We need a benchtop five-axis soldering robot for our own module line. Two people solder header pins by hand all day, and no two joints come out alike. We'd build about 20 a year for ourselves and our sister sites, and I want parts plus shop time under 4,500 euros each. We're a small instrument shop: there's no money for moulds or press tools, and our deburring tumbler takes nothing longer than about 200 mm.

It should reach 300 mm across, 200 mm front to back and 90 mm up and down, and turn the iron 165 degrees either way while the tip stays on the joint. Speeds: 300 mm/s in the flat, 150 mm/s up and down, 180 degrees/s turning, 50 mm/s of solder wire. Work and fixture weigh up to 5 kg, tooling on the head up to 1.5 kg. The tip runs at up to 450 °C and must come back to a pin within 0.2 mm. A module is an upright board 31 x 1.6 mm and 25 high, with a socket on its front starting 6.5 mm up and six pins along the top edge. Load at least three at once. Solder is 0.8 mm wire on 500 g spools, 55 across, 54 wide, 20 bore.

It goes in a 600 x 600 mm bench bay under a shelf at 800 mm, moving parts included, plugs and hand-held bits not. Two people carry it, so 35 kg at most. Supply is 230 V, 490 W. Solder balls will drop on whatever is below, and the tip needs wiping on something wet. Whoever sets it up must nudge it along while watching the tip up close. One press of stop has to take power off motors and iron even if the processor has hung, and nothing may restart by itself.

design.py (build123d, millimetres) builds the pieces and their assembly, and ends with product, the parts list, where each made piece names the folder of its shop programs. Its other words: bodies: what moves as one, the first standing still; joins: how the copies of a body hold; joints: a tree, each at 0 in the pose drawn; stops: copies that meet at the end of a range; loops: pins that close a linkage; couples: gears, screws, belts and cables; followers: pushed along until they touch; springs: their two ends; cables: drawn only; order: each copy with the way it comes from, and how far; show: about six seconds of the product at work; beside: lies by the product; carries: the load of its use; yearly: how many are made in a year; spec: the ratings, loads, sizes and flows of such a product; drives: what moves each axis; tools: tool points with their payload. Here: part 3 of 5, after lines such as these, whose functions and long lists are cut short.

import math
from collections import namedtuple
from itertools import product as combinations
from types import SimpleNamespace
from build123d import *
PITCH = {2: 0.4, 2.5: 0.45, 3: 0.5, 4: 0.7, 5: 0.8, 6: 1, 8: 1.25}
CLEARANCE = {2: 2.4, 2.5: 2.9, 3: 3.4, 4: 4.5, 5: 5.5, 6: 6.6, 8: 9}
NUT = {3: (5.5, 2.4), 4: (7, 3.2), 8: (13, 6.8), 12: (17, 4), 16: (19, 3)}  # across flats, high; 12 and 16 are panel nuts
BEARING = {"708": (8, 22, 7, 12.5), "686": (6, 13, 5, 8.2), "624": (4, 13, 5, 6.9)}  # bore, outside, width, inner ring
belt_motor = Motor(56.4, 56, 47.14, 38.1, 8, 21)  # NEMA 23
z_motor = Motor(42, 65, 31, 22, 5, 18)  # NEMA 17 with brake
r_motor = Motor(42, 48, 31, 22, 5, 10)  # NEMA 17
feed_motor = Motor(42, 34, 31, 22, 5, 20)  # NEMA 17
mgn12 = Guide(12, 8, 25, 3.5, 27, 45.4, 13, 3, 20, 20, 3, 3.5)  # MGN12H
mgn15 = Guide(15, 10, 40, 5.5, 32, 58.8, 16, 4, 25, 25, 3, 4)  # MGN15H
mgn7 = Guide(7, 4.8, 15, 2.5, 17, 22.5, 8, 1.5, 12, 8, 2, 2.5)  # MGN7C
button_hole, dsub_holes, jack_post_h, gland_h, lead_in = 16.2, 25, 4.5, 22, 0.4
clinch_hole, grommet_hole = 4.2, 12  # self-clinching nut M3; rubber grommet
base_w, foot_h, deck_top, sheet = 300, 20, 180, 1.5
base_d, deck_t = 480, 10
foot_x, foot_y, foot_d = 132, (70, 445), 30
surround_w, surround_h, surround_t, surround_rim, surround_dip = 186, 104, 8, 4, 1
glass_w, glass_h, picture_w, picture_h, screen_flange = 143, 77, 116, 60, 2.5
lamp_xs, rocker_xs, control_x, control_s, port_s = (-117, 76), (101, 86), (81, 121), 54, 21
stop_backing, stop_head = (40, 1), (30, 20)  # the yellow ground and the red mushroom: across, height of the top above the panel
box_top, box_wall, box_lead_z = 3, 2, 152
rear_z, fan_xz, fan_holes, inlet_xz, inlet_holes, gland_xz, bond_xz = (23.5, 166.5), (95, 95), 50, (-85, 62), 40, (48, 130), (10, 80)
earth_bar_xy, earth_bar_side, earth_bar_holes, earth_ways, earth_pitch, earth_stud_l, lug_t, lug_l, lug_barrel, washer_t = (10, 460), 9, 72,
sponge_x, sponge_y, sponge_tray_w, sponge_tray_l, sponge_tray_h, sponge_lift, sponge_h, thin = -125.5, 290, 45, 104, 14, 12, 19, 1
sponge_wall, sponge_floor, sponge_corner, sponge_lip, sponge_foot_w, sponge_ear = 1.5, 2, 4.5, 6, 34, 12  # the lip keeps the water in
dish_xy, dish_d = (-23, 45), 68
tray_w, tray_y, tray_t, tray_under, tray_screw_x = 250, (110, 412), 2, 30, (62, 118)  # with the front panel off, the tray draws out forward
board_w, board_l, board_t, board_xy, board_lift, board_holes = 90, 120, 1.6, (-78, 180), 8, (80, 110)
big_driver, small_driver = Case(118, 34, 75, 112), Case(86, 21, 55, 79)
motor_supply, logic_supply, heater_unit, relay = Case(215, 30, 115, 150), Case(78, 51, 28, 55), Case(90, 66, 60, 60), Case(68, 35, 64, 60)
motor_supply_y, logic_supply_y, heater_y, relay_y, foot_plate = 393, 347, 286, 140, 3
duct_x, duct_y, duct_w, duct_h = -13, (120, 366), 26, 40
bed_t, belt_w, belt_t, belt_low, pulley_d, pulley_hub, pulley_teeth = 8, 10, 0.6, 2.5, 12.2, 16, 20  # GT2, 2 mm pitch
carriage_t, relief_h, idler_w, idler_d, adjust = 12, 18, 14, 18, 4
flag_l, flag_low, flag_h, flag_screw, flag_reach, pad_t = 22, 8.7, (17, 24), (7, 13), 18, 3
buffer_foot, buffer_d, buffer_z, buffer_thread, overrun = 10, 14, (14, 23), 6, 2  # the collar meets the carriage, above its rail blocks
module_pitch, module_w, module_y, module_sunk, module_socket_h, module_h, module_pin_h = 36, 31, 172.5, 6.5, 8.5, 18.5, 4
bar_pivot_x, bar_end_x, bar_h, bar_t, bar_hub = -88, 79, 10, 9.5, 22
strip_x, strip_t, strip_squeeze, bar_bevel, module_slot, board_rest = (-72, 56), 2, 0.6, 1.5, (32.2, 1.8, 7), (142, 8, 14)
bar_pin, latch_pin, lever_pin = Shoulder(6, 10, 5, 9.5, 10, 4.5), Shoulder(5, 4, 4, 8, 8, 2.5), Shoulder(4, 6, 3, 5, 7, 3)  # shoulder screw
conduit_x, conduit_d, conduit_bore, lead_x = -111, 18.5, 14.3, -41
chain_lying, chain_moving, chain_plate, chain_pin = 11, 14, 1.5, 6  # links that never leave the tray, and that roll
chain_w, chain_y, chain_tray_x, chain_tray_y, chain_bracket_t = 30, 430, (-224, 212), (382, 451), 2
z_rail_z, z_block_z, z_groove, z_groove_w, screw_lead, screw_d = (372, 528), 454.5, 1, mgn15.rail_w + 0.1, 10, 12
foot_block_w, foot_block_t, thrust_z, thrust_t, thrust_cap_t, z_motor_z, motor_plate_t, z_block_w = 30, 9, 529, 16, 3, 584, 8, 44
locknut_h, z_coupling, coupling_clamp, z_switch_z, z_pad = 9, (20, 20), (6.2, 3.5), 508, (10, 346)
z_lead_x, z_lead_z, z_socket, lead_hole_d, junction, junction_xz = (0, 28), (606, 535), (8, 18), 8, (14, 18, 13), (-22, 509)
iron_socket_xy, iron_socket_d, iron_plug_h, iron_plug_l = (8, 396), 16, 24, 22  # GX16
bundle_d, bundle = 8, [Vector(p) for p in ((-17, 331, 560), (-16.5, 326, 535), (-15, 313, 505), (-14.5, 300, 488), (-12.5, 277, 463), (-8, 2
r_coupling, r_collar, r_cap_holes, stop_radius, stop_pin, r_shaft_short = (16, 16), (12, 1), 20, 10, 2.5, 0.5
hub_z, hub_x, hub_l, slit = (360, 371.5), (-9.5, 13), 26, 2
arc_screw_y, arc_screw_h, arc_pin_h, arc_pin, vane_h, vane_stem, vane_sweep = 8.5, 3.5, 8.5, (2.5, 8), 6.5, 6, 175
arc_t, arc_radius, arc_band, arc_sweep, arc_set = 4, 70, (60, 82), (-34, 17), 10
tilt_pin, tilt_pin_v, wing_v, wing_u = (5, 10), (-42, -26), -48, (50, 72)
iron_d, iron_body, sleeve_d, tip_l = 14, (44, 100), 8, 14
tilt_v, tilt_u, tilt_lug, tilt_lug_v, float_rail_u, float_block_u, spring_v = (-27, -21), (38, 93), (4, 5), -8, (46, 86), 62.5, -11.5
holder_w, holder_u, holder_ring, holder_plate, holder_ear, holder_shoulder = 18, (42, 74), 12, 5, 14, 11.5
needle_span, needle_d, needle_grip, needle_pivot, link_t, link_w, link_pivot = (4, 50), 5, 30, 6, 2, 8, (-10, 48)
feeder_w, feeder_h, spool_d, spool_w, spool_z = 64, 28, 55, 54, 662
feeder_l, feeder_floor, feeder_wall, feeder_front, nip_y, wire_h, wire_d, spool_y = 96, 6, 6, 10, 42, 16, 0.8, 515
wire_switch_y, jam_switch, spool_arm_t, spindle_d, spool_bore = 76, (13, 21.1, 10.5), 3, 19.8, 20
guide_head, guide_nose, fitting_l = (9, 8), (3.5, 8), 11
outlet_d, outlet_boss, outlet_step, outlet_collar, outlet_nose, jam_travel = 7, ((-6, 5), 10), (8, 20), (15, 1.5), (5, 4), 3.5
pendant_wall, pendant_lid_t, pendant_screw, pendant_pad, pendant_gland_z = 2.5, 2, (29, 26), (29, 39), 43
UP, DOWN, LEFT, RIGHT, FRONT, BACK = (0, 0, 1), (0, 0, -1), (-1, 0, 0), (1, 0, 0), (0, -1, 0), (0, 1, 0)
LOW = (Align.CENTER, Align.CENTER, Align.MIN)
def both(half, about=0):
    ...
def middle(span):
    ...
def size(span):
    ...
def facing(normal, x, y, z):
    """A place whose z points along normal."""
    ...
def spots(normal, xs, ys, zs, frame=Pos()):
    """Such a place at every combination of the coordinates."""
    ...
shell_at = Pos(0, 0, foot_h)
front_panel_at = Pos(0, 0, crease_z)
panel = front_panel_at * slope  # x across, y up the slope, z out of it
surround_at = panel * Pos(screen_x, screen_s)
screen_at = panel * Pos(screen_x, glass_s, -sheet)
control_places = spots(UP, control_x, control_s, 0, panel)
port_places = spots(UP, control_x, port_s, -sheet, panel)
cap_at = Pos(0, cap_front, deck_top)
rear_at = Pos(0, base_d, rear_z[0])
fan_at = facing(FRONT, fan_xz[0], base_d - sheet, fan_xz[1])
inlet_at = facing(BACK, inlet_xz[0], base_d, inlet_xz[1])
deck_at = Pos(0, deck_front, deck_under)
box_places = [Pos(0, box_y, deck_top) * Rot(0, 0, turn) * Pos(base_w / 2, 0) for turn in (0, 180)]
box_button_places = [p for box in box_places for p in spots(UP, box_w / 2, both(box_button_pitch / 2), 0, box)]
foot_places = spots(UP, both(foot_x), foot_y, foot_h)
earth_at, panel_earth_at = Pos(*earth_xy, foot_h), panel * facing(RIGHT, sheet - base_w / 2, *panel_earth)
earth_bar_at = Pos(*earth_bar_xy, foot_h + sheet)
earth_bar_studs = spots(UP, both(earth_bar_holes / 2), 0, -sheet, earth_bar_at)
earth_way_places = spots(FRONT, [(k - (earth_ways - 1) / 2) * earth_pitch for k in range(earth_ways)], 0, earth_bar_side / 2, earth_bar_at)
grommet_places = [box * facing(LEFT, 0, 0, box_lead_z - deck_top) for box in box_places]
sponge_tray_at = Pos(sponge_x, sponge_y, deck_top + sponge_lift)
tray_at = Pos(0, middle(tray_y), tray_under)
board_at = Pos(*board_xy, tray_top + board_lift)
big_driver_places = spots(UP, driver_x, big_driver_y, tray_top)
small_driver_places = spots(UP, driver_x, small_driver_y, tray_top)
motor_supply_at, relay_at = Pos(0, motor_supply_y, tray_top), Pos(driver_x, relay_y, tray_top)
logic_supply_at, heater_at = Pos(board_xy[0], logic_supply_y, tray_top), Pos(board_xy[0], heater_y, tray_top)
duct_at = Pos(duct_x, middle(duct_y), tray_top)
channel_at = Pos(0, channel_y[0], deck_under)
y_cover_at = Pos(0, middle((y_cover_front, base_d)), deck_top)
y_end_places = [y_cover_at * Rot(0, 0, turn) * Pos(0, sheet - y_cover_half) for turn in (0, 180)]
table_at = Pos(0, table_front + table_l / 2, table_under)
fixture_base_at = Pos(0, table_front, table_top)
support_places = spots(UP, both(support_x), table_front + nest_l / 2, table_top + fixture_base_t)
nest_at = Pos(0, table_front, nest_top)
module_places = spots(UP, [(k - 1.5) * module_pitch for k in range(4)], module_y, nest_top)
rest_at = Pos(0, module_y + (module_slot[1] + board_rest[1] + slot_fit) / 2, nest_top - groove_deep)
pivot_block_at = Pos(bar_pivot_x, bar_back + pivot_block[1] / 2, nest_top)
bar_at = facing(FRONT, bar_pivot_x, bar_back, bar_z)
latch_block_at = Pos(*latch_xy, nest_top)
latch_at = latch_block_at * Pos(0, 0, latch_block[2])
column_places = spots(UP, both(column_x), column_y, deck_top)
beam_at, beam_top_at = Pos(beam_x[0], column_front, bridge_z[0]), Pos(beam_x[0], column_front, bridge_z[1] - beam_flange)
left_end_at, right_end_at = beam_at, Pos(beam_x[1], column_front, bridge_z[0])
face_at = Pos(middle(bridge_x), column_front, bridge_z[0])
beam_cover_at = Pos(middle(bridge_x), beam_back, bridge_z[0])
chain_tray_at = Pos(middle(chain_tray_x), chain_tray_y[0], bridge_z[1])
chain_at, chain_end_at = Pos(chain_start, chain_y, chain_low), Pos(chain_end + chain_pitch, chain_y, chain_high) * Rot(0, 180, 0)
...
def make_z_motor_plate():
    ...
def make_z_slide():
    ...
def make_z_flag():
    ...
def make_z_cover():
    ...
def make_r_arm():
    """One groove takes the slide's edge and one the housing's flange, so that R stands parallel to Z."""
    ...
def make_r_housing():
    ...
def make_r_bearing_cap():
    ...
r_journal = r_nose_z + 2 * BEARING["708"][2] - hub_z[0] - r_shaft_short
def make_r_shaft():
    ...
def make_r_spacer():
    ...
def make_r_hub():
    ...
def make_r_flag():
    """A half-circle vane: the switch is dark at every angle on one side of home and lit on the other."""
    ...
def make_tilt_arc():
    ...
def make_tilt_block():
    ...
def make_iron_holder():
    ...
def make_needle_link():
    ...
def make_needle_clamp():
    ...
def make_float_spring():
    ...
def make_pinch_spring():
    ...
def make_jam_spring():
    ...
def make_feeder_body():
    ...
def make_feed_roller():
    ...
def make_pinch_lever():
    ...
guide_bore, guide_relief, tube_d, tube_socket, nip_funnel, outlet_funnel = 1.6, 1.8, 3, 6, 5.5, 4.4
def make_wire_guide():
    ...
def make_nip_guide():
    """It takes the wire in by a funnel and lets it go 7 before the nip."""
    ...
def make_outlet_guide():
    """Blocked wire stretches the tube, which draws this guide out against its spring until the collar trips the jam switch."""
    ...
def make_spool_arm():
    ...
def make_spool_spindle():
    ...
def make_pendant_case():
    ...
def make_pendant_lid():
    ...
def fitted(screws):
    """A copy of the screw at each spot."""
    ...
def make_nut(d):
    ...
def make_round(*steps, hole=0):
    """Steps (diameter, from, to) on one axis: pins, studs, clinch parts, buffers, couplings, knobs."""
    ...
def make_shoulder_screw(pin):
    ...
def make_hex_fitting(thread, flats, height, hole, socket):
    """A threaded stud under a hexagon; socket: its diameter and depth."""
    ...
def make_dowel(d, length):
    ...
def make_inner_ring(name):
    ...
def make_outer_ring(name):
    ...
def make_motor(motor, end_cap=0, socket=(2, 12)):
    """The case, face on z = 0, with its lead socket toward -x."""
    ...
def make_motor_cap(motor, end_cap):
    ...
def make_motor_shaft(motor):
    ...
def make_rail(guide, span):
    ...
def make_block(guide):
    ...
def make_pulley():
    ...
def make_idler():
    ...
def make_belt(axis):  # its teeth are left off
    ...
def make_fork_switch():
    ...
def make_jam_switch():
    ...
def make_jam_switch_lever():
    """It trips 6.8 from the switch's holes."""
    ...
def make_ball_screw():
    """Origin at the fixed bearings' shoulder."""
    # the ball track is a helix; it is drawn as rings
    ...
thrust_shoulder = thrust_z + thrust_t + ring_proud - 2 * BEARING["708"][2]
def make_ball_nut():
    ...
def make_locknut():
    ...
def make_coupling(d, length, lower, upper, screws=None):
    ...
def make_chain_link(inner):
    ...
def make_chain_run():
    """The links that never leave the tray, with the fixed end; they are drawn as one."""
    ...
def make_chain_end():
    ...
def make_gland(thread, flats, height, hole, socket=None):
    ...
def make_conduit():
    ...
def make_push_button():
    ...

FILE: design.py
def make_stop_button():
    """A mushroom on a neck; its collar lies on the yellow backing."""
    seat, edge, top = stop_backing[1], stop_head[0] / 2, stop_head[1]
    with BuildPart() as button:
        turn([(0, -24), (8, -24), (8, seat), (10, seat), (10, 6), (7, 6), (7, 10), (edge, 10), (edge, top - 4), (edge - 3, top), (0, top)])
        block(both(4), both(0.4), (-30, -24))
    return button.part


def make_rocker():
    with BuildPart() as rocker:
        block(both(7.5), both(10.5), (0, 2))
        block(both(6.35), both(9.5), (-13, 0))
        block(both(3.9), both(2.4), (-19, -13))
        with BuildSketch(Plane.YZ):
            Polygon((-8, 2), (8, 2), (8, 5), (0, 3.2), (-8, 3), align=None)
        extrude(amount=5, both=True)
        with BuildSketch(Plane.YZ):
            Polygon((-10.1, -sheet - 0.05), (-9.5, -7), (9.5, -7), (10.1, -sheet - 0.05), align=None)
        extrude(amount=2.5, both=True)
    return rocker.part


screen_face = sheet + surround_t - surround_dip

def make_touchscreen():
    with BuildPart() as screen:
        block(both(83), both(45), (-screen_flange, 0))
        block(both(70), both(35), (-28, 0))
        with BuildSketch():
            RectangleRounded(glass_w, glass_h, 2.5)
        extrude(amount=screen_face)
        block(both(picture_w / 2), both(picture_h / 2), (screen_face - 1, screen_face), Mode.SUBTRACT)
        cleared(screen_screws, screen_at, bottom=sheet)
        bore(7, (-screen_flange, 0), [panel * Pos(*lamp_xs, -sheet)], screen_at)
    return screen.part


def make_display():
    with BuildPart() as pane:
        block(both(picture_w / 2), both(picture_h / 2), (screen_face - 1, screen_face))
    return pane.part


def d_shell(grow, zs, mode=Mode.ADD):
    with BuildSketch(Plane.XY.offset(zs[0])) as outline:
        Trapezoid(16.4 + 2 * grow, 8 + 2 * grow, 80, rotation=180)
        fillet(outline.vertices(), 2)
    extrude(outline.sketch, amount=size(zs), mode=mode)


def make_dsub_socket():
    with BuildPart() as socket:
        block(both(15.5), both(6.25), (-5, 0))
        block(both(8), both(4), (-12, -5))
        d_shell(0, (0, 6))
        bore(1, (2, 6), spots(UP, [2.74 * k for k in range(-2, 3)], 1.4, 0) + spots(UP, [2.74 * (k + 0.5) for k in range(-2, 2)], -1.4, 0))
        bore(3, (-5, 0), spots(UP, both(dsub_holes / 2), 0, 0))
    return socket.part


plug_l = 42


def make_dsub_plug():
    face, screws = sheet + jack_post_h, spots(UP, both(dsub_holes / 2), 0, 0)
    with BuildPart() as plug:
        with BuildSketch(Plane.XZ):
            Polygon((-17, face), (17, face), (17, 16), (8, 30), (8, 36), (-8, 36), (-8, 30), (-17, 16), align=None)
        extrude(amount=8, both=True)
        fillet(plug.edges().filter_by(Axis.Y, reverse=True).filter_by(lambda e: abs(e.center().X) > 16), 2)
        round_bar(9, (36, plug_l))
        round_bar(5, (16, 30), screws)
        round_bar(2.7, (face - 3, face), screws)
        d_shell(0.6, (0.4, face))
        d_shell(-0.02, (0.4, face + 0.2), Mode.SUBTRACT)
    return plug.part


fan_t = 15


def make_fan():
    with BuildPart() as fan:
        with BuildSketch():
            RectangleRounded(60, 60, 4)
            Circle(28.5, mode=Mode.SUBTRACT)
            Circle(12)
        extrude(amount=fan_t)
        with PolarLocations(20, 4, start_angle=45):
            Box(20, 3, 2, align=LOW)
        with PolarLocations(19, 7), Locations(Pos(0, 0, 8.5) * Rot(35, 0, 0)):
            Box(16, 13, 1)
        bore(3.5, (0, fan_t), square(Pos(), fan_holes))
    return fan.part


inlet_l = 52


def make_mains_inlet():
    with BuildPart() as inlet:
        with BuildSketch():
            RectangleRounded(48, 37, 5)
        extrude(amount=inlet_screws.grip)
        with BuildSketch():
            RectangleRounded(28, 33, 2)
        extrude(amount=-inlet_l)
        block(both(12), (-14, 2.5), (-14, 3), Mode.SUBTRACT)  # IEC 60320 C14
        block(both(10), (6, 14), (2, 3), Mode.SUBTRACT)
        with Locations((-7, -8, -14), (7, -8, -14), (0, -4, -14)):
            Box(2, 4, 13, align=LOW)
        cleared(inlet_screws, inlet_at)
    return inlet.part


def make_footed_unit(case):
    """A driver or relay that stands on a foot plate."""
    with BuildPart() as unit:
        block(both(case.l / 2), both(case.w / 2), (0, foot_plate))
        block(both(case.holes / 2 - 4), both(case.w / 2), (0, case.h))
        if case != relay:
            with Locations((0, case.w / 2, 8)), GridLocations(8, 0, int(case.holes / 8) - 2, 1):
                Box(4, case.w / 3, case.h, align=LOW, mode=Mode.SUBTRACT)
        bore(3.5, (0, foot_plate), spots(UP, both(case.holes / 2), 0, 0))
    return unit.part


terminal_h = 12


def make_terminal_plug(case):
    with BuildPart() as plug:
        block(both(case.holes / 2 - 8), (-case.w / 2 + 1, -case.w / 2 + 11), (case.h, case.h + terminal_h))
        bore(3, (case.h + terminal_h - 3, case.h + terminal_h), spots(UP, [k * (case.holes - 22) / 11 - case.holes / 2 + 11 for k in range(12)], -case.w / 2 + 6, 0))
    return plug.part


def make_earth_bar():
    """A brass bar with a cross hole and a clamp screw for each lead."""
    with BuildPart() as bar:
        Box(earth_bar_holes + 10, earth_bar_side, earth_bar_side, align=LOW)
        round_bar(6, (earth_bar_side, earth_bar_side + 2.5), [Pos(place.position.X - earth_bar_xy[0], 0) for place in earth_way_places])
        bore(4.2, both(earth_bar_side), earth_way_places, earth_bar_at)
        bore(CLEARANCE[4], (0, 2 * earth_bar_side), earth_bar_studs, earth_bar_at)
    return bar.part


def make_earth_lug():
    """Its barrel points along x."""
    with BuildPart() as lug:
        round_bar(8.5, (0, lug_t))
        block((0, lug_l - 1), both(lug_barrel / 2 - 0.5), (0, lug_t))
        round_bar(lug_barrel, (lug_l / 2, lug_l), [facing(RIGHT, 0, 0, lug_barrel / 2)])
        bore(4.3, (0, lug_t))
    return lug.part


def make_iron_socket():
    return make_round((iron_socket_d, -12, 8), (19, 0, 2))


def make_iron_plug():
    """Angled toward x, with a ring nut."""
    with BuildPart() as plug:
        round_bar(18, (2.5, 12))
        round_bar(15, (12, iron_plug_h + 7))
        round_bar(12, (0, iron_plug_l), [facing(RIGHT, 0, 0, iron_plug_h)])
        bore(iron_socket_d, (0, 8))
    return plug.part


def make_cable_tie():
    """Drawn tight round the sleeved bundle, with its head and stub toward -x."""
    with BuildPart() as tie:
        round_bar(bundle_d + 2, both(1.25))
        block((-bundle_d / 2 - 4, 0), both(2), both(2))
        block((-bundle_d / 2 - 9, 0), both(0.5), both(1.25))
        bore(bundle_d - 0.4, both(2))
    return tie.part


def make_junction():
    with BuildPart() as strip:
        block(both(junction[0] / 2 - 3), both(junction[1] / 2 + 8), (0, foot_plate))
        block(both(junction[0] / 2), both(junction[1] / 2), (0, junction[2]))
        cleared(junction_screws, junction_at)
    return strip.part


def make_supply(case, thread=4):
    """A cased supply, held by two screws from below, with a step for its terminals at -x."""
    with BuildPart() as unit:
        block(both(case.l / 2), both(case.w / 2), (0, case.h))
        block((-case.l / 2, 14 - case.l / 2), both(case.w / 2), (0.6 * case.h, case.h), Mode.SUBTRACT)
        with Locations((7, 0, case.h - 1)), GridLocations(7, 0, int(case.l / 7) - 4, 1):
            Box(3, case.w - 12, 1, align=LOW, mode=Mode.SUBTRACT)
        bore(thread, (0, 5), spots(UP, both(case.holes / 2), 0, 0))
    return unit.part


duct_pitch = 12


def make_wiring_duct():
    with BuildPart() as duct:
        block(both(duct_w / 2), both(size(duct_y) / 2), (0, duct_h))
        block(both(duct_w / 2 - sheet), both(size(duct_y) / 2), (sheet, duct_h), Mode.SUBTRACT)
        with Locations((0, 0, 8)), GridLocations(0, duct_pitch, 1, int(size(duct_y) / duct_pitch)):
            Box(duct_w, 7, duct_h, align=LOW, mode=Mode.SUBTRACT)
        cleared(duct_screws, duct_at)
    return duct.part


def make_iron():
    with BuildPart() as iron:
        turn([(0, tip_l + 8), (2.5, tip_l + 8), (2.5, tip_l), (3, tip_l), (sleeve_d / 2, tip_l + 2), (sleeve_d / 2, iron_body[0] - 8), (5.5, iron_body[0] - 8), (5.5, iron_body[0]), (iron_d / 2, iron_body[0]),
              (iron_d / 2, iron_body[1] - 8), (4.5, iron_body[1] - 6), (3.5, iron_body[1]), (0, iron_body[1])])
    return iron.part


def make_iron_tip():
    with BuildPart() as bit:
        turn([(0, 0), (0.6, 0), (2.5, 9), (2.5, tip_l + 8), (0, tip_l + 8)])
    return bit.part


def make_needle():
    with BuildPart() as needle:
        turn([(0.5, needle_span[0]), (0.9, needle_span[0]), (0.9, 17), (needle_d / 2, 21), (needle_d / 2, needle_span[1]), (tube_d / 2 + 0.05, needle_span[1]), (tube_d / 2 + 0.05, needle_span[1] - tube_socket), (0.5, needle_span[1] - tube_socket)])
    return needle.part


def make_knob(screws, d, height):
    with BuildPart() as knob:
        round_bar(d, (0, height))
        with PolarLocations(d / 2 + 0.3, 18):
            Cylinder(0.8, height, align=LOW, mode=Mode.SUBTRACT)
        round_bar(screws.d, (-screws.length, 0))
    return knob.part


coil_d = 46


def make_spool():
    return make_round((spool_d, 0, 2.5), (spool_bore + 4, 0, spool_w), (spool_d, spool_w - 2.5, spool_w), hole=spool_bore)


def make_solder_coil():
    return make_round((coil_d, 2.5, spool_w - 2.5), hole=spool_bore + 4)


clip_drop, clip_out = 10, 4


def make_cable_clip():
    """A P-clip for the heater cable; its eye lies along x, below the screw."""
    with BuildPart() as clip:
        block(both(4), (-clip_drop, 4), (0, thin))
        round_bar(2 * clip_out, both(4), [facing(RIGHT, 0, -clip_drop, clip_out)])
        bore(5.5, both(4), [facing(RIGHT, 0, -clip_drop, clip_out)])
        bore(3.3, (0, thin))
    return clip.part


def make_pad():
    with BuildPart() as pad:
        turn([(0, -pad_t), (4.2, -pad_t), (5, 0), (0, 0)])
    return pad.part


def make_sponge():
    with BuildPart() as sponge:
        with BuildSketch(Plane.XY.offset(sponge_floor)):
            RectangleRounded(sponge_tray_w - 2 * sponge_wall - 1, sponge_tray_l - 2 * sponge_wall - 1, sponge_corner)
        extrude(amount=sponge_h)
        fillet(sponge.edges().group_by(Axis.Z)[-1], 4)
    return sponge.part


def make_bar_strip():
    with BuildPart() as strip:
        block([x - bar_pivot_x for x in strip_x], (-bar_h / 2 - strip_t, -bar_h / 2), (bar_bevel, bar_t))
    return strip.part


def make_dross_dish():
    with BuildPart() as dish:
        turn([(0, 0), (dish_d / 2 - 6, 0), (dish_d / 2, 4), (dish_d / 2 - 0.5, 4.6), (dish_d / 2 - 6.2, 0.8), (0, 0.8)])
    return dish.part


def make_module_board():
    with BuildPart() as board:
        block(both(module_w / 2), both(0.8), (-module_sunk, module_h))
        block((7, 14), (-6, 0), (0, 6.5))
    return board.part


def make_module_socket():
    with BuildPart() as socket:
        block((-14, -2), (-9, -0.8), (0, module_socket_h))
    return socket.part


def make_module_header():
    with BuildPart() as header:
        block(both(15), (0.8, 3.3), (module_h - 2.5, module_h))
        with Locations((0, 2, module_h)), GridLocations(5, 0, 6, 1):
            Box(1.6, 1, module_pin_h, align=LOW)
    return header.part


# ================================================================ assembly
def placed(piece, places):
    return [place * piece for place in places]


def lifted(places, z):
    return [place * Pos(0, 0, z) for place in places]


def under(places, z=0):
    """The same places z further in, turned over."""
    return [place * Pos(0, 0, -z) * Rot(180, 0, 0) for place in places]


axes = (X, Y)
pendant_key_places = [pendant_at * key for key in pendant_keys]
r_bearing_places = [r_cap_at * Pos(0, 0, k * BEARING["708"][2]) for k in (0, 1)]
thrust_places = [screw_axis * Pos(0, 0, thrust_shoulder + k * BEARING["708"][2]) for k in (0, 1)]
foot_bearing_at = foot_block_at * Pos(0, 0, foot_block_t - BEARING["686"][2] - 1)
r_end_cap, foot_stud = 4, 11
clinch_places = {"Front panel-1": under(panel_screws.spots, sheet), "Rear cover-1": under(rear_screws.spots + inlet_screws.spots, sheet),
                 "Electrics tray-1": under(unit_screws.spots + duct_screws.spots, tray_t), "Chain bracket-1": under(chain_end_screws.spots, chain_bracket_t)}
z_motor_turned, r_motor_turned, feed_motor_turned = z_motor_at * Rot(0, 0, 90), r_motor_at, feed_motor_at * Rot(0, 0, -90)
lug_places = {name: place * Pos(0, 0, z) * Rot(0, 0, turn) for name, place, z, turn in (
    ("inlet", earth_at, sheet, -90), ("link", earth_at, sheet + lug_t + washer_t + NUT[4][1], 0), ("panel", panel_earth_at, sheet, -90), ("deck", deck_earth_screw.spots[0], 0, -90),
    ("beam", beam_earth_screw.spots[0], 0, 0), ("cover inside", under(bond_screw.spots)[0], 0, -90), ("cover outside", bond_screw.spots[0], sheet, -90))}
nut_washer_places = lifted([lug_places[name] for name in ("inlet", "link", "panel", "cover inside")], lug_t) + lifted(earth_bar_studs, sheet + earth_bar_side)
screw_washer_places = lifted([lug_places["deck"], lug_places["beam"]], lug_t)
tie_places = [Plane(point, x_dir=Vector(BACK).cross(heading) * -1, z_dir=heading).location
              for before, point, following in zip(bundle, bundle[1:-2], bundle[2:]) for heading in [((point - before).normalized() + (following - point).normalized()).normalized()]]

if __name__ == "__main__":
    assembly = Compound(children=[
        shell_at * make_base_shell(),  # Base shell-1
        *placed(make_round((foot_d, -foot_h, 0), (8, 0, foot_stud)), foot_places),  # Foot
        *placed(make_nut(8), lifted(foot_places, sheet)),  # Foot nut
        *placed(make_round((6.4, -0.9, 0), (8.7, 0, 2), hole=5), under(deck_screws.spots, sheet)),  # Deck clinch nut
        *placed(make_round((7.1, 0, tray_under - foot_h), hole=4), lifted(tray_screws.spots, foot_h - tray_under)),  # Tray standoff
        *placed(make_round((4, 0, earth_stud_l)), [earth_at, panel_earth_at, *earth_bar_studs]),  # Earth stud
        earth_bar_at * make_earth_bar(),  # Earth bar-1
        *placed(make_earth_lug(), lug_places.values()),  # Earth lug
        *placed(make_round((8, 0, washer_t), hole=4.3), nut_washer_places + screw_washer_places),  # Earth lock washer
        *placed(make_nut(4), lifted(nut_washer_places, washer_t)),  # Earth nut
        *placed(make_round((clinch_hole, -0.9, 0), (6.3, 0, 1.5), hole=3), sum(clinch_places.values(), [])),  # Clinch nut
        *placed(make_round((grommet_hole + 4, -1.5, 0), (grommet_hole, 0, sheet), (grommet_hole + 4, sheet, sheet + 1.5), hole=8), grommet_places),  # Grommet
        tray_at * make_electrics_tray(),  # Electrics tray-1
        *fitted(tray_screws),  # Tray screw
        *placed(make_round((4.2, 0, board_lift + tray_t), hole=3), lifted(board_screws.spots, -board_lift - tray_t)),  # Board standoff
        board_at * make_motion_board(),  # Motion board-1
        *fitted(board_screws),  # Board screw
        *placed(make_footed_unit(big_driver), big_driver_places),  # Large stepper driver
        *placed(make_terminal_plug(big_driver), big_driver_places),  # Large driver plug
        *placed(make_footed_unit(small_driver), small_driver_places),  # Small stepper driver
        *placed(make_terminal_plug(small_driver), small_driver_places),  # Small driver plug
        relay_at * make_footed_unit(relay),  # Stop relay-1
        *fitted(unit_screws),  # Driver screw
        motor_supply_at * make_supply(motor_supply),  # Motor supply-1
        logic_supply_at * make_supply(logic_supply, logic_screws.d),  # Logic supply-1
        *fitted(logic_screws),  # Logic supply screw
        heater_at * make_supply(heater_unit),  # Heater controller-1
        *fitted(supply_screws),  # Supply screw, thread lock
        duct_at * make_wiring_duct(),  # Wiring duct-1
        *fitted(duct_screws),  # Duct screw
        front_panel_at * make_front_panel(),  # Front panel-1
        *fitted(panel_screws),  # Panel screw
        surround_at * make_screen_surround(),  # Screen surround-1
        screen_at * make_touchscreen(),  # Touchscreen-1
        screen_at * make_display(),  # Touchscreen display-1
        *fitted(screen_screws),  # Screen screw
        panel * Pos(*lamp_xs, -1) * make_round((3.8, 0, 1), (3, 1, surround_t + 1)),  # Power lamp-1
        panel * Pos(*rocker_xs) * make_rocker(),  # Mains rocker switch-1
        control_places[0] * make_push_button(),  # Start button-1
        control_places[1] * make_round((stop_backing[0], 0, stop_backing[1]), hole=button_hole),  # Emergency stop backing-1
        control_places[1] * make_stop_button(),  # Emergency stop button-1
        *placed(make_nut(16), under(control_places, sheet)),  # Panel button nut
        *placed(make_dsub_socket(), port_places),  # Port socket
        *placed(make_hex_fitting((port_screws.d, port_screws.length), 5, jack_post_h, 0, (2.85, 3.5)), lifted(port_screws.spots, sheet)),  # Port jack post
        rear_at * make_rear_cover(),  # Rear cover-1
        *fitted(rear_screws),  # Rear cover screw
        fan_at * make_fan(),  # Fan-1
        *fitted(fan_screws),  # Fan screw
        *placed(make_nut(3), under(fan_screws.spots, fan_t)),  # Fan nut
        inlet_at * make_mains_inlet(),  # Mains inlet-1
        *fitted(inlet_screws),  # Inlet screw
        *fitted(bond_screw),  # Earth screw
        *placed(make_gland(12, 15, gland_h, 7.2), [rear_gland_at, lead_gland_at, pendant_at * pendant_gland]),  # Cable gland
        *placed(make_nut(12), under([rear_gland_at], sheet) + under([pendant_at * pendant_gland], pendant_wall)),  # Gland nut
        *placed(make_button_box(), box_places),  # Button box
        *placed(make_push_button(), box_button_places),  # Side button
        *placed(make_nut(16), [p * Rot(0, 0, 90) for p in under(box_button_places, box_top)]),  # Side button nut
        *fitted(box_screws),  # Box screw
        deck_at * make_deck(),  # Deck-1
        *fitted(deck_screws),  # Deck screw
        *fitted(deck_earth_screw),  # Deck earth screw
        cap_at * make_cap_strip(),  # Cap strip-1
        *placed(make_round((3, 0, 15)), cap_studs),  # Cap stud
        *placed(make_nut(3), lifted(cap_studs, deck_t)),  # Cap nut
        sponge_tray_at * make_sponge_tray(),  # Sponge tray-1
        *fitted(sponge_screws),  # Sponge tray screw
        sponge_tray_at * make_sponge(),  # Sponge-1
        Pos(*dish_xy) * make_dross_dish(),  # Dross dish-1
        channel_at * make_y_channel(),  # Y channel-1
        *fitted(channel_screws),  # Channel screw
        *placed(make_rail(mgn12, X.rail), X.rails),  # X rail
        *placed(make_rail(mgn12, Y.rail), Y.rails),  # Y rail
        *placed(make_block(mgn12), X.blocks),  # X rail block
        *placed(make_block(mgn12), Y.blocks),  # Y rail block
        *fitted(X.rail_screws),  # X rail screw
        *fitted(Y.rail_screws),  # Y rail screw
        *placed(make_motor(belt_motor), [X.motor * Rot(0, 0, 180), Y.motor * Rot(0, 0, -90)]),  # Belt motor
        *placed(make_motor_shaft(belt_motor), [a.motor for a in axes]),  # Belt motor shaft
        *fitted(X.motor_screws),  # X motor screw
        *fitted(Y.motor_screws),  # Y motor screw
        *placed(make_pulley(), [a.frame for a in axes]),  # Belt pulley
        *fitted(X.pulley_screw),  # X pulley screw
        *fitted(Y.pulley_screw),  # Y pulley screw
        *placed(make_tensioner(), [a.idler for a in axes]),  # Tensioner
        *fitted(X.tension_screws),  # X tensioner screw
        *fitted(Y.tension_screws),  # Y tensioner screw
        *placed(make_dowel(4, 14), [a.jack_pin for a in axes]),  # Jack pin
        *fitted(X.jack_screw) + fitted(Y.jack_screw),  # Jack screw
        *placed(make_round((7, 0, idler_w + 1), hole=5), [a.idler for a in axes]),  # Idler bearing
        *placed(make_idler(), [a.idler for a in axes]),  # Idler pulley
        *fitted(X.idler_screw) + fitted(Y.idler_screw),  # Idler screw
        X.frame * make_belt(X),  # X belt-1
        Y.frame * make_belt(Y),  # Y belt-1
        *placed(make_belt_bracket(), [a.clamp for a in axes]),  # Belt bracket
        *placed(make_belt_clamp_plate(), [a.clamp for a in axes]),  # Belt clamp plate
        *fitted(X.jaw_screws),  # X belt clamp screw
        *fitted(Y.jaw_screws),  # Y belt clamp screw
        *fitted(X.bracket_screws),  # X bracket screw
        *fitted(Y.bracket_screws),  # Y bracket screw
        X.carriage * make_x_carriage(),  # X carriage-1
        Y.carriage * make_y_carriage(),  # Y carriage-1
        *fitted(X.block_screws),  # X carriage screw
        *fitted(Y.block_screws),  # Y carriage screw
        *placed(make_home_flag(), [a.flag for a in axes]),  # Home flag
        *fitted(X.flag_screws),  # X flag screw
        *fitted(Y.flag_screws),  # Y flag screw
        *placed(make_fork_switch(), [X.switch, Y.switch, z_switch_at, r_switch_at]),  # Home switch
        *fitted(X.switch_screws),  # X switch screw
        *fitted(Y.switch_screws),  # Y switch screw
        *placed(make_round((buffer_d, *buffer_z), (buffer_foot, 0, buffer_z[0]), (buffer_thread, -bed_t, 0)), X.buffers[:1] + Y.buffers),  # Stop buffer
        *placed(make_pad(), x_pad_places + z_pad_places),  # Stop pad
        *placed(make_y_end_block(), y_end_places),  # Y end block
        *fitted(y_end_screws),  # Y end block screw
        y_cover_at * make_y_cover(),  # Y cover-1
        *fitted(y_cover_screws),  # Y cover screw
        table_at * make_table(),  # Table-1
        *fitted(table_screws),  # Table screw
        fixture_base_at * make_fixture_base(),  # Fixture base-1
        *fitted(fixture_screws),  # Fixture screw
        *placed(make_fixture_support(), support_places),  # Fixture support
        nest_at * make_fixture_nest(),  # Fixture nest-1
        *fitted(nest_screws),  # Nest screw
        pivot_block_at * make_pivot_block(),  # Pivot block-1
        latch_block_at * make_latch_block(),  # Latch block-1
        *fitted(stand_screws),  # Stand screw
        rest_at * make_board_rest(),  # Board rest-1
        *fitted(rest_screws),  # Board rest screw
        *placed(make_module_board(), module_places),  # Work module
        *placed(make_module_socket(), module_places),  # Work module socket
        *placed(make_module_header(), module_places),  # Work module header
        bar_at * make_hold_down_bar(),  # Hold-down bar-1
        bar_at * make_bar_strip(),  # Bar strip-1
        bar_at * make_shoulder_screw(bar_pin),  # Bar screw-1
        latch_at * make_latch(),  # Latch-1
        latch_at * make_shoulder_screw(latch_pin),  # Latch screw-1
        *fitted(latch_stop_screw),  # Latch stop screw
        *fitted(latch_block_screw),  # Latch block screw
        *placed(make_column(), column_places),  # Column
        *placed(make_dowel(5, 16), lifted(foot_dowels, -6) + lifted(top_dowels, -10)),  # Column dowel
        *fitted(column_foot_screws),  # Column foot screw
        *fitted(column_top_screws),  # Column top screw
        beam_at * make_beam(),  # Beam-1
        beam_at * make_beam_bottom_plate(),  # Beam bottom plate-1
        beam_top_at * make_beam_top_plate(),  # Beam top plate-1
        *fitted(web_screws),  # Beam plate screw
        *fitted(beam_earth_screw),  # Beam earth screw
        left_end_at * make_left_end_plate(),  # Left end plate-1
        right_end_at * make_right_end_plate(),  # Right end plate-1
        *fitted(end_screws),  # End plate screw
        face_at * make_lower_face_strip(),  # Lower face strip-1
        face_at * make_middle_face_strip(),  # Middle face strip-1
        face_at * make_upper_face_strip(),  # Upper face strip-1
        *fitted(face_screws),  # Face screw
        beam_cover_at * make_beam_cover(),  # Beam cover-1
        *fitted(beam_cover_screws),  # Beam cover screw
        *placed(make_gland(20, 24, 16, conduit_bore, conduit_d), conduit_ends),  # Conduit fitting
        conduit_ends[0] * Pos(0, 0, 4) * make_conduit(),  # Conduit-1
        chain_tray_at * make_chain_tray(),  # Chain tray-1
        *fitted(chain_tray_screws),  # Chain tray screw
        chain_at * make_chain_run(),  # Cable chain-1
        *placed(make_chain_link(True), chain_places[::2]),  # Chain inner link
        *placed(make_chain_link(False), chain_places[1::2]),  # Chain outer link
        chain_end_at * make_chain_end(),  # Chain end-1
        *fitted(chain_screws),  # Chain screw
        *fitted(chain_end_screws),  # Chain end screw
        chain_bracket_at * make_chain_bracket(),  # Chain bracket-1
        *fitted(chain_bracket_screws),  # Chain bracket screw
        iron_socket_at * make_iron_socket(),  # Iron socket-1
        under([iron_socket_at], chain_bracket_t)[0] * make_nut(iron_socket_d),  # Iron socket nut-1
        iron_socket_at * make_iron_plug(),  # Iron plug-1
        z_plate_at * make_z_plate(),  # Z plate-1
        *fitted(head_screws),  # Head screw
        z_guide * Pos(middle(z_rail_z), 0) * make_rail(mgn15, z_rail_z),  # Z rail-1
        z_block_at * make_block(mgn15),  # Z rail block-1
        *fitted(z_rail_screws),  # Z rail screw
        slide_at * make_z_slide(),  # Z slide-1
        *fitted(z_block_screws),  # Z slide screw
        screw_axis * Pos(0, 0, thrust_shoulder) * make_ball_screw(),  # Ball screw-1
        slide_at * make_ball_nut(),  # Ball nut-1
        *fitted(nut_screws),  # Ball nut screw
        foot_block_at * make_z_foot_block(),  # Z foot block-1

        foot_bearing_at * make_outer_ring("686"),  # Z foot bearing outer ring-1
        foot_bearing_at * make_inner_ring("686"),  # Z foot bearing inner ring-1
        thrust_at * make_z_bearing_block(),  # Z bearing block-1
        *placed(make_outer_ring("708"), thrust_places),  # Z thrust bearing outer ring
        *placed(make_inner_ring("708"), thrust_places),  # Z thrust bearing inner ring
        thrust_cap_at * make_z_bearing_cap(),  # Z bearing cap-1
        *fitted(thrust_cap_screws),  # Z bearing cap screw
        thrust_cap_at * make_locknut(),  # Z locknut-1
        z_coupling_at * make_coupling(*z_coupling, 6, z_motor.shaft, coupling_screws),  # Z coupling-1
        *fitted(coupling_screws),  # Z coupling screw
        motor_plate_at * make_z_motor_plate(),  # Z motor plate-1
        *fitted(z_mount_screws),  # Z bracket screw
        z_motor_turned * make_motor(z_motor, socket=z_socket),  # Z motor-1
        z_motor_at * make_motor_shaft(z_motor),  # Z motor shaft-1
        *fitted(z_motor_screws),  # Z motor screw
        *fitted(z_switch_screws),  # Z switch screw
        z_flag_at * make_z_flag(),  # Z flag-1
        *fitted(z_flag_screws),  # Z flag screw
        junction_at * make_junction(),  # Head terminal block-1
        *fitted(junction_screws),  # Head terminal screw
        cover_at * make_z_cover(),  # Z cover-1
        *fitted(cover_screws),  # Z cover screw
        arm_at * make_r_arm(),  # R arm-1
        *fitted(arm_screws),  # R arm screw
        r_housing_at * make_r_housing(),  # R housing-1
        *fitted(r_housing_screws),  # R housing screw
        *placed(make_outer_ring("708"), r_bearing_places),  # R bearing outer ring
        *placed(make_inner_ring("708"), r_bearing_places),  # R bearing inner ring
        r_cap_at * make_r_bearing_cap(),  # R bearing cap-1
        *fitted(r_cap_screws),  # R cap screw
        *placed(make_dowel(stop_pin, 6), [r_cap_at * Pos(0, stop_radius, -6), hub_at * Pos(0, -stop_radius, size(hub_z) - 3)]),  # R stop pin
        r_shaft_at * make_r_shaft(),  # R shaft-1
        r_shaft_at * Pos(0, 0, r_journal + r_collar[1]) * make_coupling(*r_coupling, 5, r_motor.shaft),  # R coupling-1
        r_motor_turned * make_motor(r_motor, r_end_cap, (-17, 20)),  # R motor-1
        r_motor_turned * make_motor_cap(r_motor, r_end_cap),  # R motor end shield-1
        r_motor_at * make_motor_shaft(r_motor),  # R motor shaft-1
        *fitted(r_motor_screws),  # R motor screw
        *fitted(r_switch_screws),  # R switch screw
        hub_at * Pos(0, 0, size(hub_z)) * make_r_spacer(),  # R spacer-1
        hub_at * make_r_hub(),  # R hub-1
        *fitted(hub_screw),  # Hub clamp screw
        *placed(make_dowel(*arc_pin), lifted(arc_pins, arc_t - arc_pin[1] - 0.2)),  # Arc pin
        arc_at * make_tilt_arc(),  # Tilt arc-1
        r_flag_at * make_r_flag(),  # R flag-1
        *fitted(arc_screws),  # Arc screw
        iron_at * make_tilt_block(),  # Tilt block-1
        tilt_knob.spots[0] * Pos(0, 0, arc_t) * make_knob(tilt_knob, 14, 7),  # Tilt knob-1
        *placed(make_dowel(*tilt_pin), lifted(tilt_pins, arc_t - tilt_pin[1] - 0.5)),  # Tilt pin
        float_guide * Pos(middle(float_rail_u), 0) * make_rail(mgn7, float_rail_u),  # Float rail-1
        float_block_at * make_block(mgn7),  # Float rail block-1
        *fitted(float_rail_screws),  # Float rail screw
        iron_at * make_iron_holder(),  # Iron holder-1
        *fitted(float_block_screws),  # Iron holder screw
        iron_at * Pos(0, spring_v, holder_u[1]) * make_float_spring(),  # Float spring-1
        *fitted(float_stop_screw),  # Float stop screw
        iron_at * make_iron(),  # Soldering iron-1
        iron_at * make_iron_tip(),  # Iron tip-1
        *fitted(holder_screw),  # Iron clamp screw
        link_at * make_needle_link(),  # Needle link-1
        needle_at * make_needle_clamp(),  # Needle clamp-1
        *fitted(link_screws),  # Needle link screw
        needle_at * make_needle(),  # Wire needle-1
        *fitted(needle_screw),  # Needle set screw
        feeder_at * make_feeder_body(),  # Feeder body-1
        *fitted(feeder_screws),  # Feeder screw
        feed_motor_turned * make_motor(feed_motor),  # Feed motor-1
        feed_motor_at * make_motor_shaft(feed_motor),  # Feed motor shaft-1
        *fitted(feed_motor_screws),  # Feed motor screw
        roller_at * make_feed_roller(),  # Feed roller-1
        *fitted(roller_screw),  # Roller set screw
        lever_at * make_pinch_lever(),  # Pinch lever-1
        lever_at * make_shoulder_screw(lever_pin),  # Lever shoulder screw-1
        pinch_at * make_inner_ring("624"),  # Pinch bearing inner ring-1
        pinch_at * make_outer_ring("624"),  # Pinch bearing outer ring-1
        *fitted(pinch_screw),  # Pinch screw
        under(pressure_screw.spots, pressure_screw.length)[0] * make_pinch_spring(),  # Pinch spring-1
        *fitted(pressure_screw),  # Pressure screw
        inlet_guide_at * make_wire_guide(),  # Wire guide-1
        nip_guide_at * make_nip_guide(),  # Nip guide-1
        outlet_at * make_outlet_guide(),  # Outlet guide-1
        under([outlet_at], outlet_boss[1])[0] * make_jam_spring(),  # Jam spring-1
        outlet_at * make_hex_fitting((fitting_thread.d, fitting_thread.length), 8, fitting_l, guide_bore, (tube_d + 0.1, 9)),  # Tube fitting-1
        wire_switch_at * make_fork_switch(),  # Wire sensor-1
        *fitted(wire_switch_screws),  # Wire sensor screw
        jam_switch_at * make_jam_switch(),  # Jam switch-1
        jam_switch_at * make_jam_switch_lever(),  # Jam switch lever-1
        *fitted(jam_switch_screws),  # Jam switch screw
        spool_arm_at * make_spool_arm(),  # Spool arm-1
        *fitted(spool_arm_screws),  # Spool arm screw
        spindle_at * make_spool_spindle(),  # Spool spindle-1
        *fitted(spindle_screw),  # Spindle screw
        spool_at * make_spool(),  # Solder spool-1
        spool_at * make_solder_coil(),  # Solder wire coil-1
        spool_knob.spots[0] * make_knob(spool_knob, 24, 6),  # Spool knob-1
        clip_screw.spots[0] * make_cable_clip(),  # Cable clip-1
        *fitted(clip_screw),  # Clip screw
        *placed(make_cable_tie(), tie_places),  # Cable tie
        pendant_at * make_pendant_case(),  # Pendant case-1
        pendant_foot_at * make_pendant_lid(),  # Pendant lid-1
        *fitted(pendant_screws),  # Pendant screw
        *placed(make_pad(), spots(UP, both(pendant_pad[0]), both(pendant_pad[1]), 0, pendant_foot_at)),  # Pendant pad
        *placed(make_push_button(), pendant_key_places),  # Pendant button
        *placed(make_nut(16), [p * Rot(0, 0, 15) for p in under(pendant_key_places, pendant_wall)]),  # Pendant button nut
        port_places[1] * make_dsub_plug(),  # Pendant plug-1
    ])


# ================================================================ product
def xyz(place):
    return [round(v, 3) for v in place.position]


def way(place, local=UP):
    return [round(v, 5) for v in (place * Pos(local)).position - place.position]


def made(folder, material, finish):
    return {"folder": folder, "material": material, "finish": finish}


def bought(name, finish=None, grams=None, material=None, **more):
    return {k: v for k, v in {"bought": name, "finish": finish, "grams": grams, "material": material, **more}.items() if v is not None}


def threads(d, places, zs, male=False, pitch=None):
    return [{"male": male, "d": d, "pitch": pitch or PITCH[d], "from": xyz(p * Pos(0, 0, zs[0])), "to": xyz(p * Pos(0, 0, zs[1]))} for p in places]


def motor_threads(motor):
    return threads(3, square(Pos(), motor.holes), (0, -4.5))


def block_threads(guide):
    return threads(guide.screw, block_holes(guide, [Pos()]), (0, -guide.thread))


def shoulder_screw(pin):
    return bought(f"shoulder screw {pin.d} x {pin.length}, M{pin.thread}", "blackened steel", material="steel", threads=threads(pin.thread, [Pos()], (0, -pin.reach), True))


def supply_threads(case, d=4):
    return threads(d, spots(UP, both(case.holes / 2), 0, 0), (0, 5))


AL, AL_SHEET, STAINLESS = "aluminium 6061-T6", "aluminium 5052-H32", "stainless steel 304"
WHITE, SATIN, BLACK = "#e4e4e8 paint", "aluminium", "black plastic"
HARD_CLINCH = {"material": "stainless steel 420", "finish": "stainless steel"}  # hardened clinch nuts and studs (types SP and FH4), made for stainless sheet
button_thread = threads(16, [Pos()], (0, -12), True, 1)
button_nut = bought("panel nut M16 x 1", "steel", 2, "brass", threads=threads(16, [Pos()], (0, NUT[16][1]), pitch=1))
push_button = bought("metal push button 16 mm, momentary, 24 V", "steel", 14, STAINLESS, threads=button_thread)
BELT_MOTOR, Z_MOTOR = "stepper motor NEMA 23, 57 x 56, 1.2 N m, 2.8 A", "stepper motor NEMA 17, 42 x 65, 0.5 N m, 1.5 A, shaft 18 long, with 24 V power-off brake 0.4 N m"
R_MOTOR, FEED_MOTOR = "stepper motor NEMA 17, 42 x 48, 0.5 N m, 1.5 A, shaft 10 long", "stepper motor NEMA 17, 42 x 34, 0.3 N m, 1.2 A"
X_GUIDE, Y_GUIDE, Z_GUIDE, FLOAT_GUIDE = "profile rail MGN12H, 400 long, with two blocks", "profile rail MGN12H, 325 long, with two blocks", "profile rail MGN15H, 156 long, with block", "profile rail MGN7C, 40 long, with block"
IDLER, BALL_SCREW, CHAIN = "GT2 idler, 20 teeth, on two ball bearings, bore 5", "ball screw SFU1210 with nut, lead 10, ends machined", "cable drag chain 14 x 24, R47, 26 links of 25, with strain relief at both ends"
SCREEN, IRON, SPOOL, MODULE = "touchscreen HMI 5 inch, open frame, 24 V 5 W, RS-485", "soldering iron 150 W with thermocouple, chisel tip and lead", "solder wire 0.8 mm on a 500 g spool", "circuit module to be soldered"
LARGE_DRIVER, SMALL_DRIVER, THRUST = "stepper driver DM542, run on 24 V, 4.2 A peak, with plugs", "stepper driver DM422, run on 24 V, 2.2 A peak, with plugs", "angular contact bearing 708, 8 x 22 x 7, matched back to back"
FORK, JAM_SWITCH = "slotted optical switch, 6 mm gap, 5-24 V, NPN", "microswitch D2F with lever, 30 V 0.1 A"

screw_sets = {
    "Tray screw": tray_screws, "Board screw": board_screws, "Driver screw": unit_screws, "Supply screw, thread lock": supply_screws, "Duct screw": duct_screws, "Panel screw": panel_screws,
    "Screen screw": screen_screws, "Logic supply screw": logic_screws, "Rear cover screw": rear_screws, "Fan screw": fan_screws, "Inlet screw": inlet_screws, "Earth screw": bond_screw,
    "Deck earth screw": deck_earth_screw, "Beam earth screw": beam_earth_screw, "Box screw": box_screws, "Deck screw": deck_screws, "Sponge tray screw": sponge_screws, "Channel screw": channel_screws,
    **{f"{n} {name} screw": getattr(a, key) for n, a in zip("XY", axes) for name, key in (
        ("rail", "rail_screws"), ("motor", "motor_screws"), ("pulley", "pulley_screw"), ("tensioner", "tension_screws"), ("belt clamp", "jaw_screws"), ("bracket", "bracket_screws"),
        ("carriage", "block_screws"), ("flag", "flag_screws"), ("switch", "switch_screws"))},
    "Jack screw": X.jack_screw._replace(spots=X.jack_screw.spots + Y.jack_screw.spots), "Idler screw": X.idler_screw._replace(spots=X.idler_screw.spots + Y.idler_screw.spots),
    "Y end block screw": y_end_screws, "Y cover screw": y_cover_screws, "Table screw": table_screws, "Fixture screw": fixture_screws, "Nest screw": nest_screws,
    "Stand screw": stand_screws, "Board rest screw": rest_screws, "Beam plate screw": web_screws, "Latch stop screw": latch_stop_screw, "Latch block screw": latch_block_screw, "Column foot screw": column_foot_screws,
    "Column top screw": column_top_screws, "End plate screw": end_screws, "Face screw": face_screws, "Beam cover screw": beam_cover_screws, "Chain tray screw": chain_tray_screws,
    "Chain screw": chain_screws, "Chain end screw": chain_end_screws, "Chain bracket screw": chain_bracket_screws, "Head screw": head_screws, "Z rail screw": z_rail_screws,
    "Z slide screw": z_block_screws, "Ball nut screw": nut_screws, "Z bearing cap screw": thrust_cap_screws, "Z bracket screw": z_mount_screws, "Z motor screw": z_motor_screws, "Z coupling screw": coupling_screws,
    "Z switch screw": z_switch_screws, "Head terminal screw": junction_screws, "Z flag screw": z_flag_screws, "Z cover screw": cover_screws, "R arm screw": arm_screws, "R housing screw": r_housing_screws,
    "R cap screw": r_cap_screws, "R motor screw": r_motor_screws, "R switch screw": r_switch_screws, "Hub clamp screw": hub_screw, "Arc screw": arc_screws,
    "Float rail screw": float_rail_screws, "Iron holder screw": float_block_screws, "Float stop screw": float_stop_screw, "Iron clamp screw": holder_screw,
    "Needle link screw": link_screws, "Needle set screw": needle_screw, "Feeder screw": feeder_screws, "Feed motor screw": feed_motor_screws, "Roller set screw": roller_screw,
    "Pinch screw": pinch_screw, "Pressure screw": pressure_screw, "Wire sensor screw": wire_switch_screws, "Jam switch screw": jam_switch_screws,
    "Spool arm screw": spool_arm_screws, "Spindle screw": spindle_screw, "Clip screw": clip_screw, "Pendant screw": pendant_screws}

pieces = {
    "Base shell": made("base_shell", "steel DC01", WHITE),
    "Front panel": made("front_panel", STAINLESS, "stainless steel"),
    "Cap strip": made("cap_strip", STAINLESS, "stainless steel"),
    "Screen surround": made("screen_surround", AL, "#a6a6a0 paint"),
    "Rear cover": made("rear_cover", "steel DC01", WHITE),
    "Electrics tray": made("electrics_tray", "galvanised steel DX51D", "zinc steel"),
    "Motion board": made("motion_board", "FR4", "green plastic"),
    "Deck": made("deck", AL, WHITE),
    "Button box": made("button_box", AL, WHITE),
    "Sponge tray": made("sponge_tray", AL, SATIN),
    "Y channel": made("y_channel", AL, SATIN),
    "Y carriage": made("y_carriage", AL, SATIN),
    "X carriage": made("x_carriage", AL, SATIN),
    "Tensioner": made("tensioner", AL, SATIN),
    "Belt bracket": made("belt_bracket", AL, SATIN),
    "Belt clamp plate": made("belt_clamp_plate", AL, SATIN),
    "Home flag": made("home_flag", STAINLESS, "stainless steel"),
    "Y end block": made("y_end_block", AL, SATIN),
    "Y cover": made("y_cover", AL_SHEET, WHITE),
    "Table": made("table", AL, SATIN),
    "Fixture base": made("fixture_base", "phenolic laminate", "#141416 plastic"),
    "Fixture support": made("fixture_support", "phenolic laminate", "#4a3c24 plastic"),
    "Fixture nest": made("fixture_nest", "phenolic laminate", "#b06c12 plastic"),
    "Board rest": made("board_rest", "phenolic laminate", "#b06c12 plastic"),
    "Pivot block": made("pivot_block", AL, SATIN),
    "Hold-down bar": made("hold_down_bar", "phenolic laminate", "#6c726e plastic"),
    "Latch block": made("latch_block", "phenolic laminate", "#ec9408 plastic"),
    "Latch": made("latch", "acetal (POM)", "white plastic"),
    "Column": made("column", AL, "#d2d2d8 paint"),
    "Beam": made("beam", AL, SATIN),
    "Beam bottom plate": made("beam_bottom_plate", AL, WHITE),
    "Beam top plate": made("beam_top_plate", AL, WHITE),
    "Left end plate": made("left_end_plate", AL, WHITE),
    "Right end plate": made("right_end_plate", AL, WHITE),
    "Lower face strip": made("lower_face_strip", AL_SHEET, WHITE),
    "Middle face strip": made("middle_face_strip", AL_SHEET, WHITE),
    "Upper face strip": made("upper_face_strip", AL_SHEET, WHITE),
    "Beam cover": made("beam_cover", AL_SHEET, WHITE),
    "Chain tray": made("chain_tray", AL_SHEET, WHITE),
    "Chain bracket": made("chain_bracket", "galvanised steel DX51D", "zinc steel"),
    "Z plate": made("z_plate", AL, SATIN),
    "Z foot block": made("z_foot_block", AL, SATIN),
    "Z bearing block": made("z_bearing_block", AL, SATIN),
    "Z bearing cap": made("z_bearing_cap", AL_SHEET, SATIN),
    "Z motor plate": made("z_motor_plate", AL, SATIN),
    "Z slide": made("z_slide", AL, SATIN),
    "Z flag": made("z_flag", STAINLESS, "stainless steel"),
    "Z cover": made("z_cover", AL_SHEET, WHITE),
    "R arm": made("r_arm", AL, SATIN),
    "R housing": made("r_housing", AL, SATIN),
    "R bearing cap": made("r_bearing_cap", STAINLESS, "stainless steel"),
    "R shaft": made("r_shaft", "stainless steel 303", "stainless steel"),
    "R spacer": made("r_spacer", "stainless steel 303", "stainless steel"),
    "R hub": made("r_hub", AL, SATIN),
    "R flag": made("r_flag", STAINLESS, "stainless steel"),
    "Tilt arc": made("tilt_arc", AL, SATIN),
    "Tilt block": made("tilt_block", AL, SATIN),
    "Iron holder": made("iron_holder", AL, SATIN),
    "Float spring": made("float_spring", STAINLESS, "stainless steel"),
    "Needle link": made("needle_link", STAINLESS, "stainless steel"),
    "Needle clamp": made("needle_clamp", "brass C360", "brass"),
    "Feeder body": made("feeder_body", AL, "#8a8884 paint"),
    "Feed roller": made("feed_roller", "stainless steel 303", "stainless steel"),
    "Pinch lever": made("pinch_lever", AL, SATIN),
    "Pinch spring": made("pinch_spring", STAINLESS, "stainless steel"),
    "Wire guide": {**made("wire_guide", "brass C360", "brass"), "threads": threads(6, [Pos()], (-guide_relief, -feeder_wall), True)},
    "Nip guide": made("nip_guide", "brass C360", "brass"),
    "Outlet guide": made("outlet_guide", "brass C360", "brass"),
    "Jam spring": made("jam_spring", STAINLESS, "stainless steel"),
    "Spool arm": made("spool_arm", AL_SHEET, SATIN),
    "Spool spindle": made("spool_spindle", AL, SATIN),
    "Pendant case": made("pendant_case", "PA12", "#d4d4d0 plastic"),
    "Pendant lid": made("pendant_lid", "ABS", "#d4d4d0 plastic"),

    "Foot": bought("rubber foot 30 x 20 with M8 stud", "black rubber", 25, "rubber", threads=threads(8, [Pos()], (0, foot_stud), True)),
    "Foot nut": bought("ISO4032 M8"), "Earth nut": bought("ISO4032 M4"), "Fan nut": bought("ISO4032 M3"), "Cap nut": bought("ISO4032 M3"),
    "Deck clinch nut": bought("CLINCH M5"), "Clinch nut": bought("CLINCH M3", **HARD_CLINCH), "Tray standoff": bought("STANDOFF M4x10"), "Board standoff": bought("STANDOFF M3x10"),
    "Earth stud": bought("STUD M4x15", **HARD_CLINCH), "Cap stud": bought("STUD M3x15", **HARD_CLINCH),
    "Earth bar": bought("brass earth bar 9 x 9, eight ways, with clamp screws", "brass", 50, "brass"), "Earth lug": bought("crimp ring terminal M4, 1.5 mm2", "tin", 0.7, "brass"),
    "Earth lock washer": bought("toothed lock washer DIN 6798 A, M4", "zinc steel", 0.1, "spring steel"),
    "Iron socket": bought("keyed panel socket GX16, five poles, 7 A", "chrome", 8, "zinc", threads=threads(iron_socket_d, [Pos()], (0, -12), True, 1) + threads(iron_socket_d, [Pos()], (2, 8), True, 1)),
    "Iron plug": bought("keyed angled plug GX16, five poles, 7 A, with cord grip", "chrome", 18, "zinc", threads=threads(iron_socket_d, [Pos()], (2.5, 8), pitch=1)), "Iron socket nut": button_nut,
    "Cable tie": bought("cable tie 2.5 x 100, cut short", "white plastic", 0.2, "PA6"),
    "Jack pin": bought("ISO2338 4x14"), "Column dowel": bought("ISO2338 5x16"), "R stop pin": bought("ISO2338 2.5x6"), "Arc pin": bought("ISO2338 2.5x8"), "Tilt pin": bought("ISO2338 5x10"),
    "Stop pad": bought("FOOT 10x3"), "Pendant pad": bought("FOOT 10x3"),
    "Large stepper driver": bought(LARGE_DRIVER, BLACK, 220), "Large driver plug": bought(LARGE_DRIVER, "green plastic", 15),
    "Small stepper driver": bought(SMALL_DRIVER, BLACK, 90), "Small driver plug": bought(SMALL_DRIVER, "green plastic", 10),
    "Stop relay": bought("power relay G7J-4A, four poles 25 A at 250 V AC or 30 V DC, coil 24 V 2 W", BLACK, 165),
    "Motor supply": bought("enclosed power supply 230 V to 24 V 10.4 A 250 W", "aluminium", 700, threads=supply_threads(motor_supply)),
    "Logic supply": bought("enclosed power supply 230 V to 24 V 1.1 A 25 W", "aluminium", 200, threads=supply_threads(logic_supply, logic_screws.d)),
    "Heater controller": bought("soldering controller 230 V, 150 W output, RS-485, with thermostat and thermal cut-out", "zinc steel", 450, threads=supply_threads(heater_unit)),
    "Head terminal block": bought("terminal block with keyed plugs, 12 poles, 3 A", BLACK, 4, "PA6"),
    "Wiring duct": bought("slotted wiring duct 26 x 40", "#9aa4a8 plastic", 35, "PVC"),
    "Touchscreen": bought(SCREEN, "#2c2a30 plastic", 260), "Touchscreen display": bought(SCREEN, "#fbf8ff plastic", 20),
    "Power lamp": bought("indicator LED 3 mm, yellow, with light pipe", "yellow plastic", 0.1),
    "Mains rocker switch": bought("lit rocker switch KCD1, two poles, 250 V 6 A, snap-in", "#e03818 plastic", 6, "PA6"),
    "Start button": bought("metal push button 16 mm with green ring light, two NO contacts, 24 V", "#58c898 paint", 14, STAINLESS, threads=button_thread),
    "Emergency stop button": bought("emergency stop button for a 16 mm hole, red mushroom 30 mm, latching, twist to release, two positive-opening NC contacts, 24 V", "#c81414 plastic", 18, "PA6", threads=button_thread),
    "Emergency stop backing": bought("yellow backing disc 40 mm for an emergency stop button, self-adhesive", "yellow plastic", 1, "ABS"),
    "Side button": push_button, "Pendant button": push_button, "Panel button nut": button_nut, "Side button nut": button_nut, "Pendant button nut": button_nut,
    "Port socket": bought("D-sub socket DE-9, panel mount, M3 bushes", "steel", 8, threads=threads(3, spots(UP, both(dsub_holes / 2), 0, 0), (0, -5))),
    "Port jack post": bought("D-sub jack post 4-40 with M3 stud", "steel", 1, "brass", threads=threads(3, [Pos()], (0, -port_screws.length), True)),
    "Grommet": bought("rubber grommet for a 12 mm hole, bore 8", "black rubber", 1, "rubber"),
    "Bar strip": bought("self-adhesive silicone foam strip 8 x 2", "#6c726e rubber", 1, "foam"),
    "Tube fitting": bought("push-in fitting M5 for 3 mm tube", "steel", 3, "brass", threads=threads(fitting_thread.d, [Pos()], (0, -fitting_thread.length), True)),
    "Pendant plug": bought("D-sub plug DE-9 with hood and thumbscrews", "#d8d8d4 plastic", 22),
    "Fan": bought("fan 60 x 15, 24 V 2 W", BLACK, 35),
    "Mains inlet": bought("IEC C14 inlet with fuse 4 A and mains filter, 250 V", BLACK, 60),
    "Cable gland": bought("cable gland M12 x 1.5 for 3 to 7 mm", "#303030 plastic", 4, "PA6", threads=threads(12, [Pos()], (0, -8), True, 1.5)),
    "Gland nut": bought("gland nut M12 x 1.5", "#303030 plastic", 1, "PA6", threads=threads(12, [Pos()], (0, NUT[12][1]), pitch=1.5)),
    "Conduit fitting": bought("conduit fitting M20 x 1.5 for 18.5 mm conduit", BLACK, 8, "PA6", threads=threads(20, [Pos()], (0, -8), True, 1.5)),
    "Conduit": bought("corrugated conduit 18.5 x 14.3", BLACK, 10, "PA6"),
    "Sponge": bought("tip cleaning sponge", "#b8a050 rubber", 8, "foam"),
    "Dross dish": bought("stainless dish 68 mm", "stainless steel", 24, STAINLESS),
    "X rail": bought(X_GUIDE, "steel", 260, "bearing steel 100Cr6"), "X rail block": bought(X_GUIDE, "steel", 54, "bearing steel 100Cr6", threads=block_threads(mgn12)),
    "Y rail": bought(Y_GUIDE, "steel", 211, "bearing steel 100Cr6"), "Y rail block": bought(Y_GUIDE, "steel", 54, "bearing steel 100Cr6", threads=block_threads(mgn12)),
    "Z rail": bought(Z_GUIDE, "blackened steel", 165, "bearing steel 100Cr6"), "Z rail block": bought(Z_GUIDE, "blackened steel", 92, "bearing steel 100Cr6", threads=block_threads(mgn15)),
    "Float rail": bought(FLOAT_GUIDE, "steel", 9, "bearing steel 100Cr6"), "Float rail block": bought(FLOAT_GUIDE, "steel", 10, "bearing steel 100Cr6", threads=block_threads(mgn7)),
    "Belt motor": bought(BELT_MOTOR, "black paint", 674, "steel"), "Belt motor shaft": bought(BELT_MOTOR, "steel", 26, "steel"),
    "Z motor": bought(Z_MOTOR, "black paint", 460, "steel", threads=motor_threads(z_motor)), "Z motor shaft": bought(Z_MOTOR, "steel", 10, "steel"),
    "R motor": bought(R_MOTOR, "black paint", 338, "steel", threads=motor_threads(r_motor)), "R motor end shield": bought(R_MOTOR, "aluminium", 15, "aluminium"), "R motor shaft": bought(R_MOTOR, "steel", 7, "steel"),
    "Feed motor": bought(FEED_MOTOR, "black paint", 214, "steel", threads=motor_threads(feed_motor)), "Feed motor shaft": bought(FEED_MOTOR, "steel", 6, "steel"),
    "Belt pulley": bought("GT2 pulley, 20 teeth, bore 8, with set screws", "aluminium", 6, "aluminium", threads=threads(3, [X.frame.inverse() * X.pulley_screw.spots[0]], (0, (belt_motor.shaft - pulley_hub) / 2))),
    "Idler bearing": bought(IDLER, "steel", 3, "steel"), "Idler pulley": bought(IDLER, "aluminium", 5, "aluminium"),
    "X belt": bought("GT2 toothed belt, 2 mm pitch, 10 wide, 836 long, glass cord", "black rubber", 11, "rubber"),
    "Y belt": bought("GT2 toothed belt, 2 mm pitch, 10 wide, 684 long, glass cord", "black rubber", 9, "rubber"),
    "Home switch": bought(FORK, BLACK, 3), "Wire sensor": bought(FORK + ", aperture 0.5 high", BLACK, 3),
    "Jam switch": bought(JAM_SWITCH, BLACK, 1), "Jam switch lever": bought(JAM_SWITCH, "steel", 0.1, STAINLESS),
    "Stop buffer": bought("steel stop pin 10 x 23 with a urethane collar 14 x 9, M6 stud", "#202022 plastic", 15, "steel", threads=threads(buffer_thread, [Pos()], (0, -bed_t), True)),
    **{name: bought(CHAIN, "#202022 plastic", 4 * links, "PA6") for name, links in (("Cable chain", chain_lying), ("Chain inner link", 1), ("Chain outer link", 1), ("Chain end", 1))},
    "Ball screw": bought(BALL_SCREW, "steel", 145, "bearing steel 100Cr6", threads=threads(8, [Pos()], (2 * BEARING["708"][2] - 1, 2 * BEARING["708"][2] + locknut_h + 1), True, 1)),
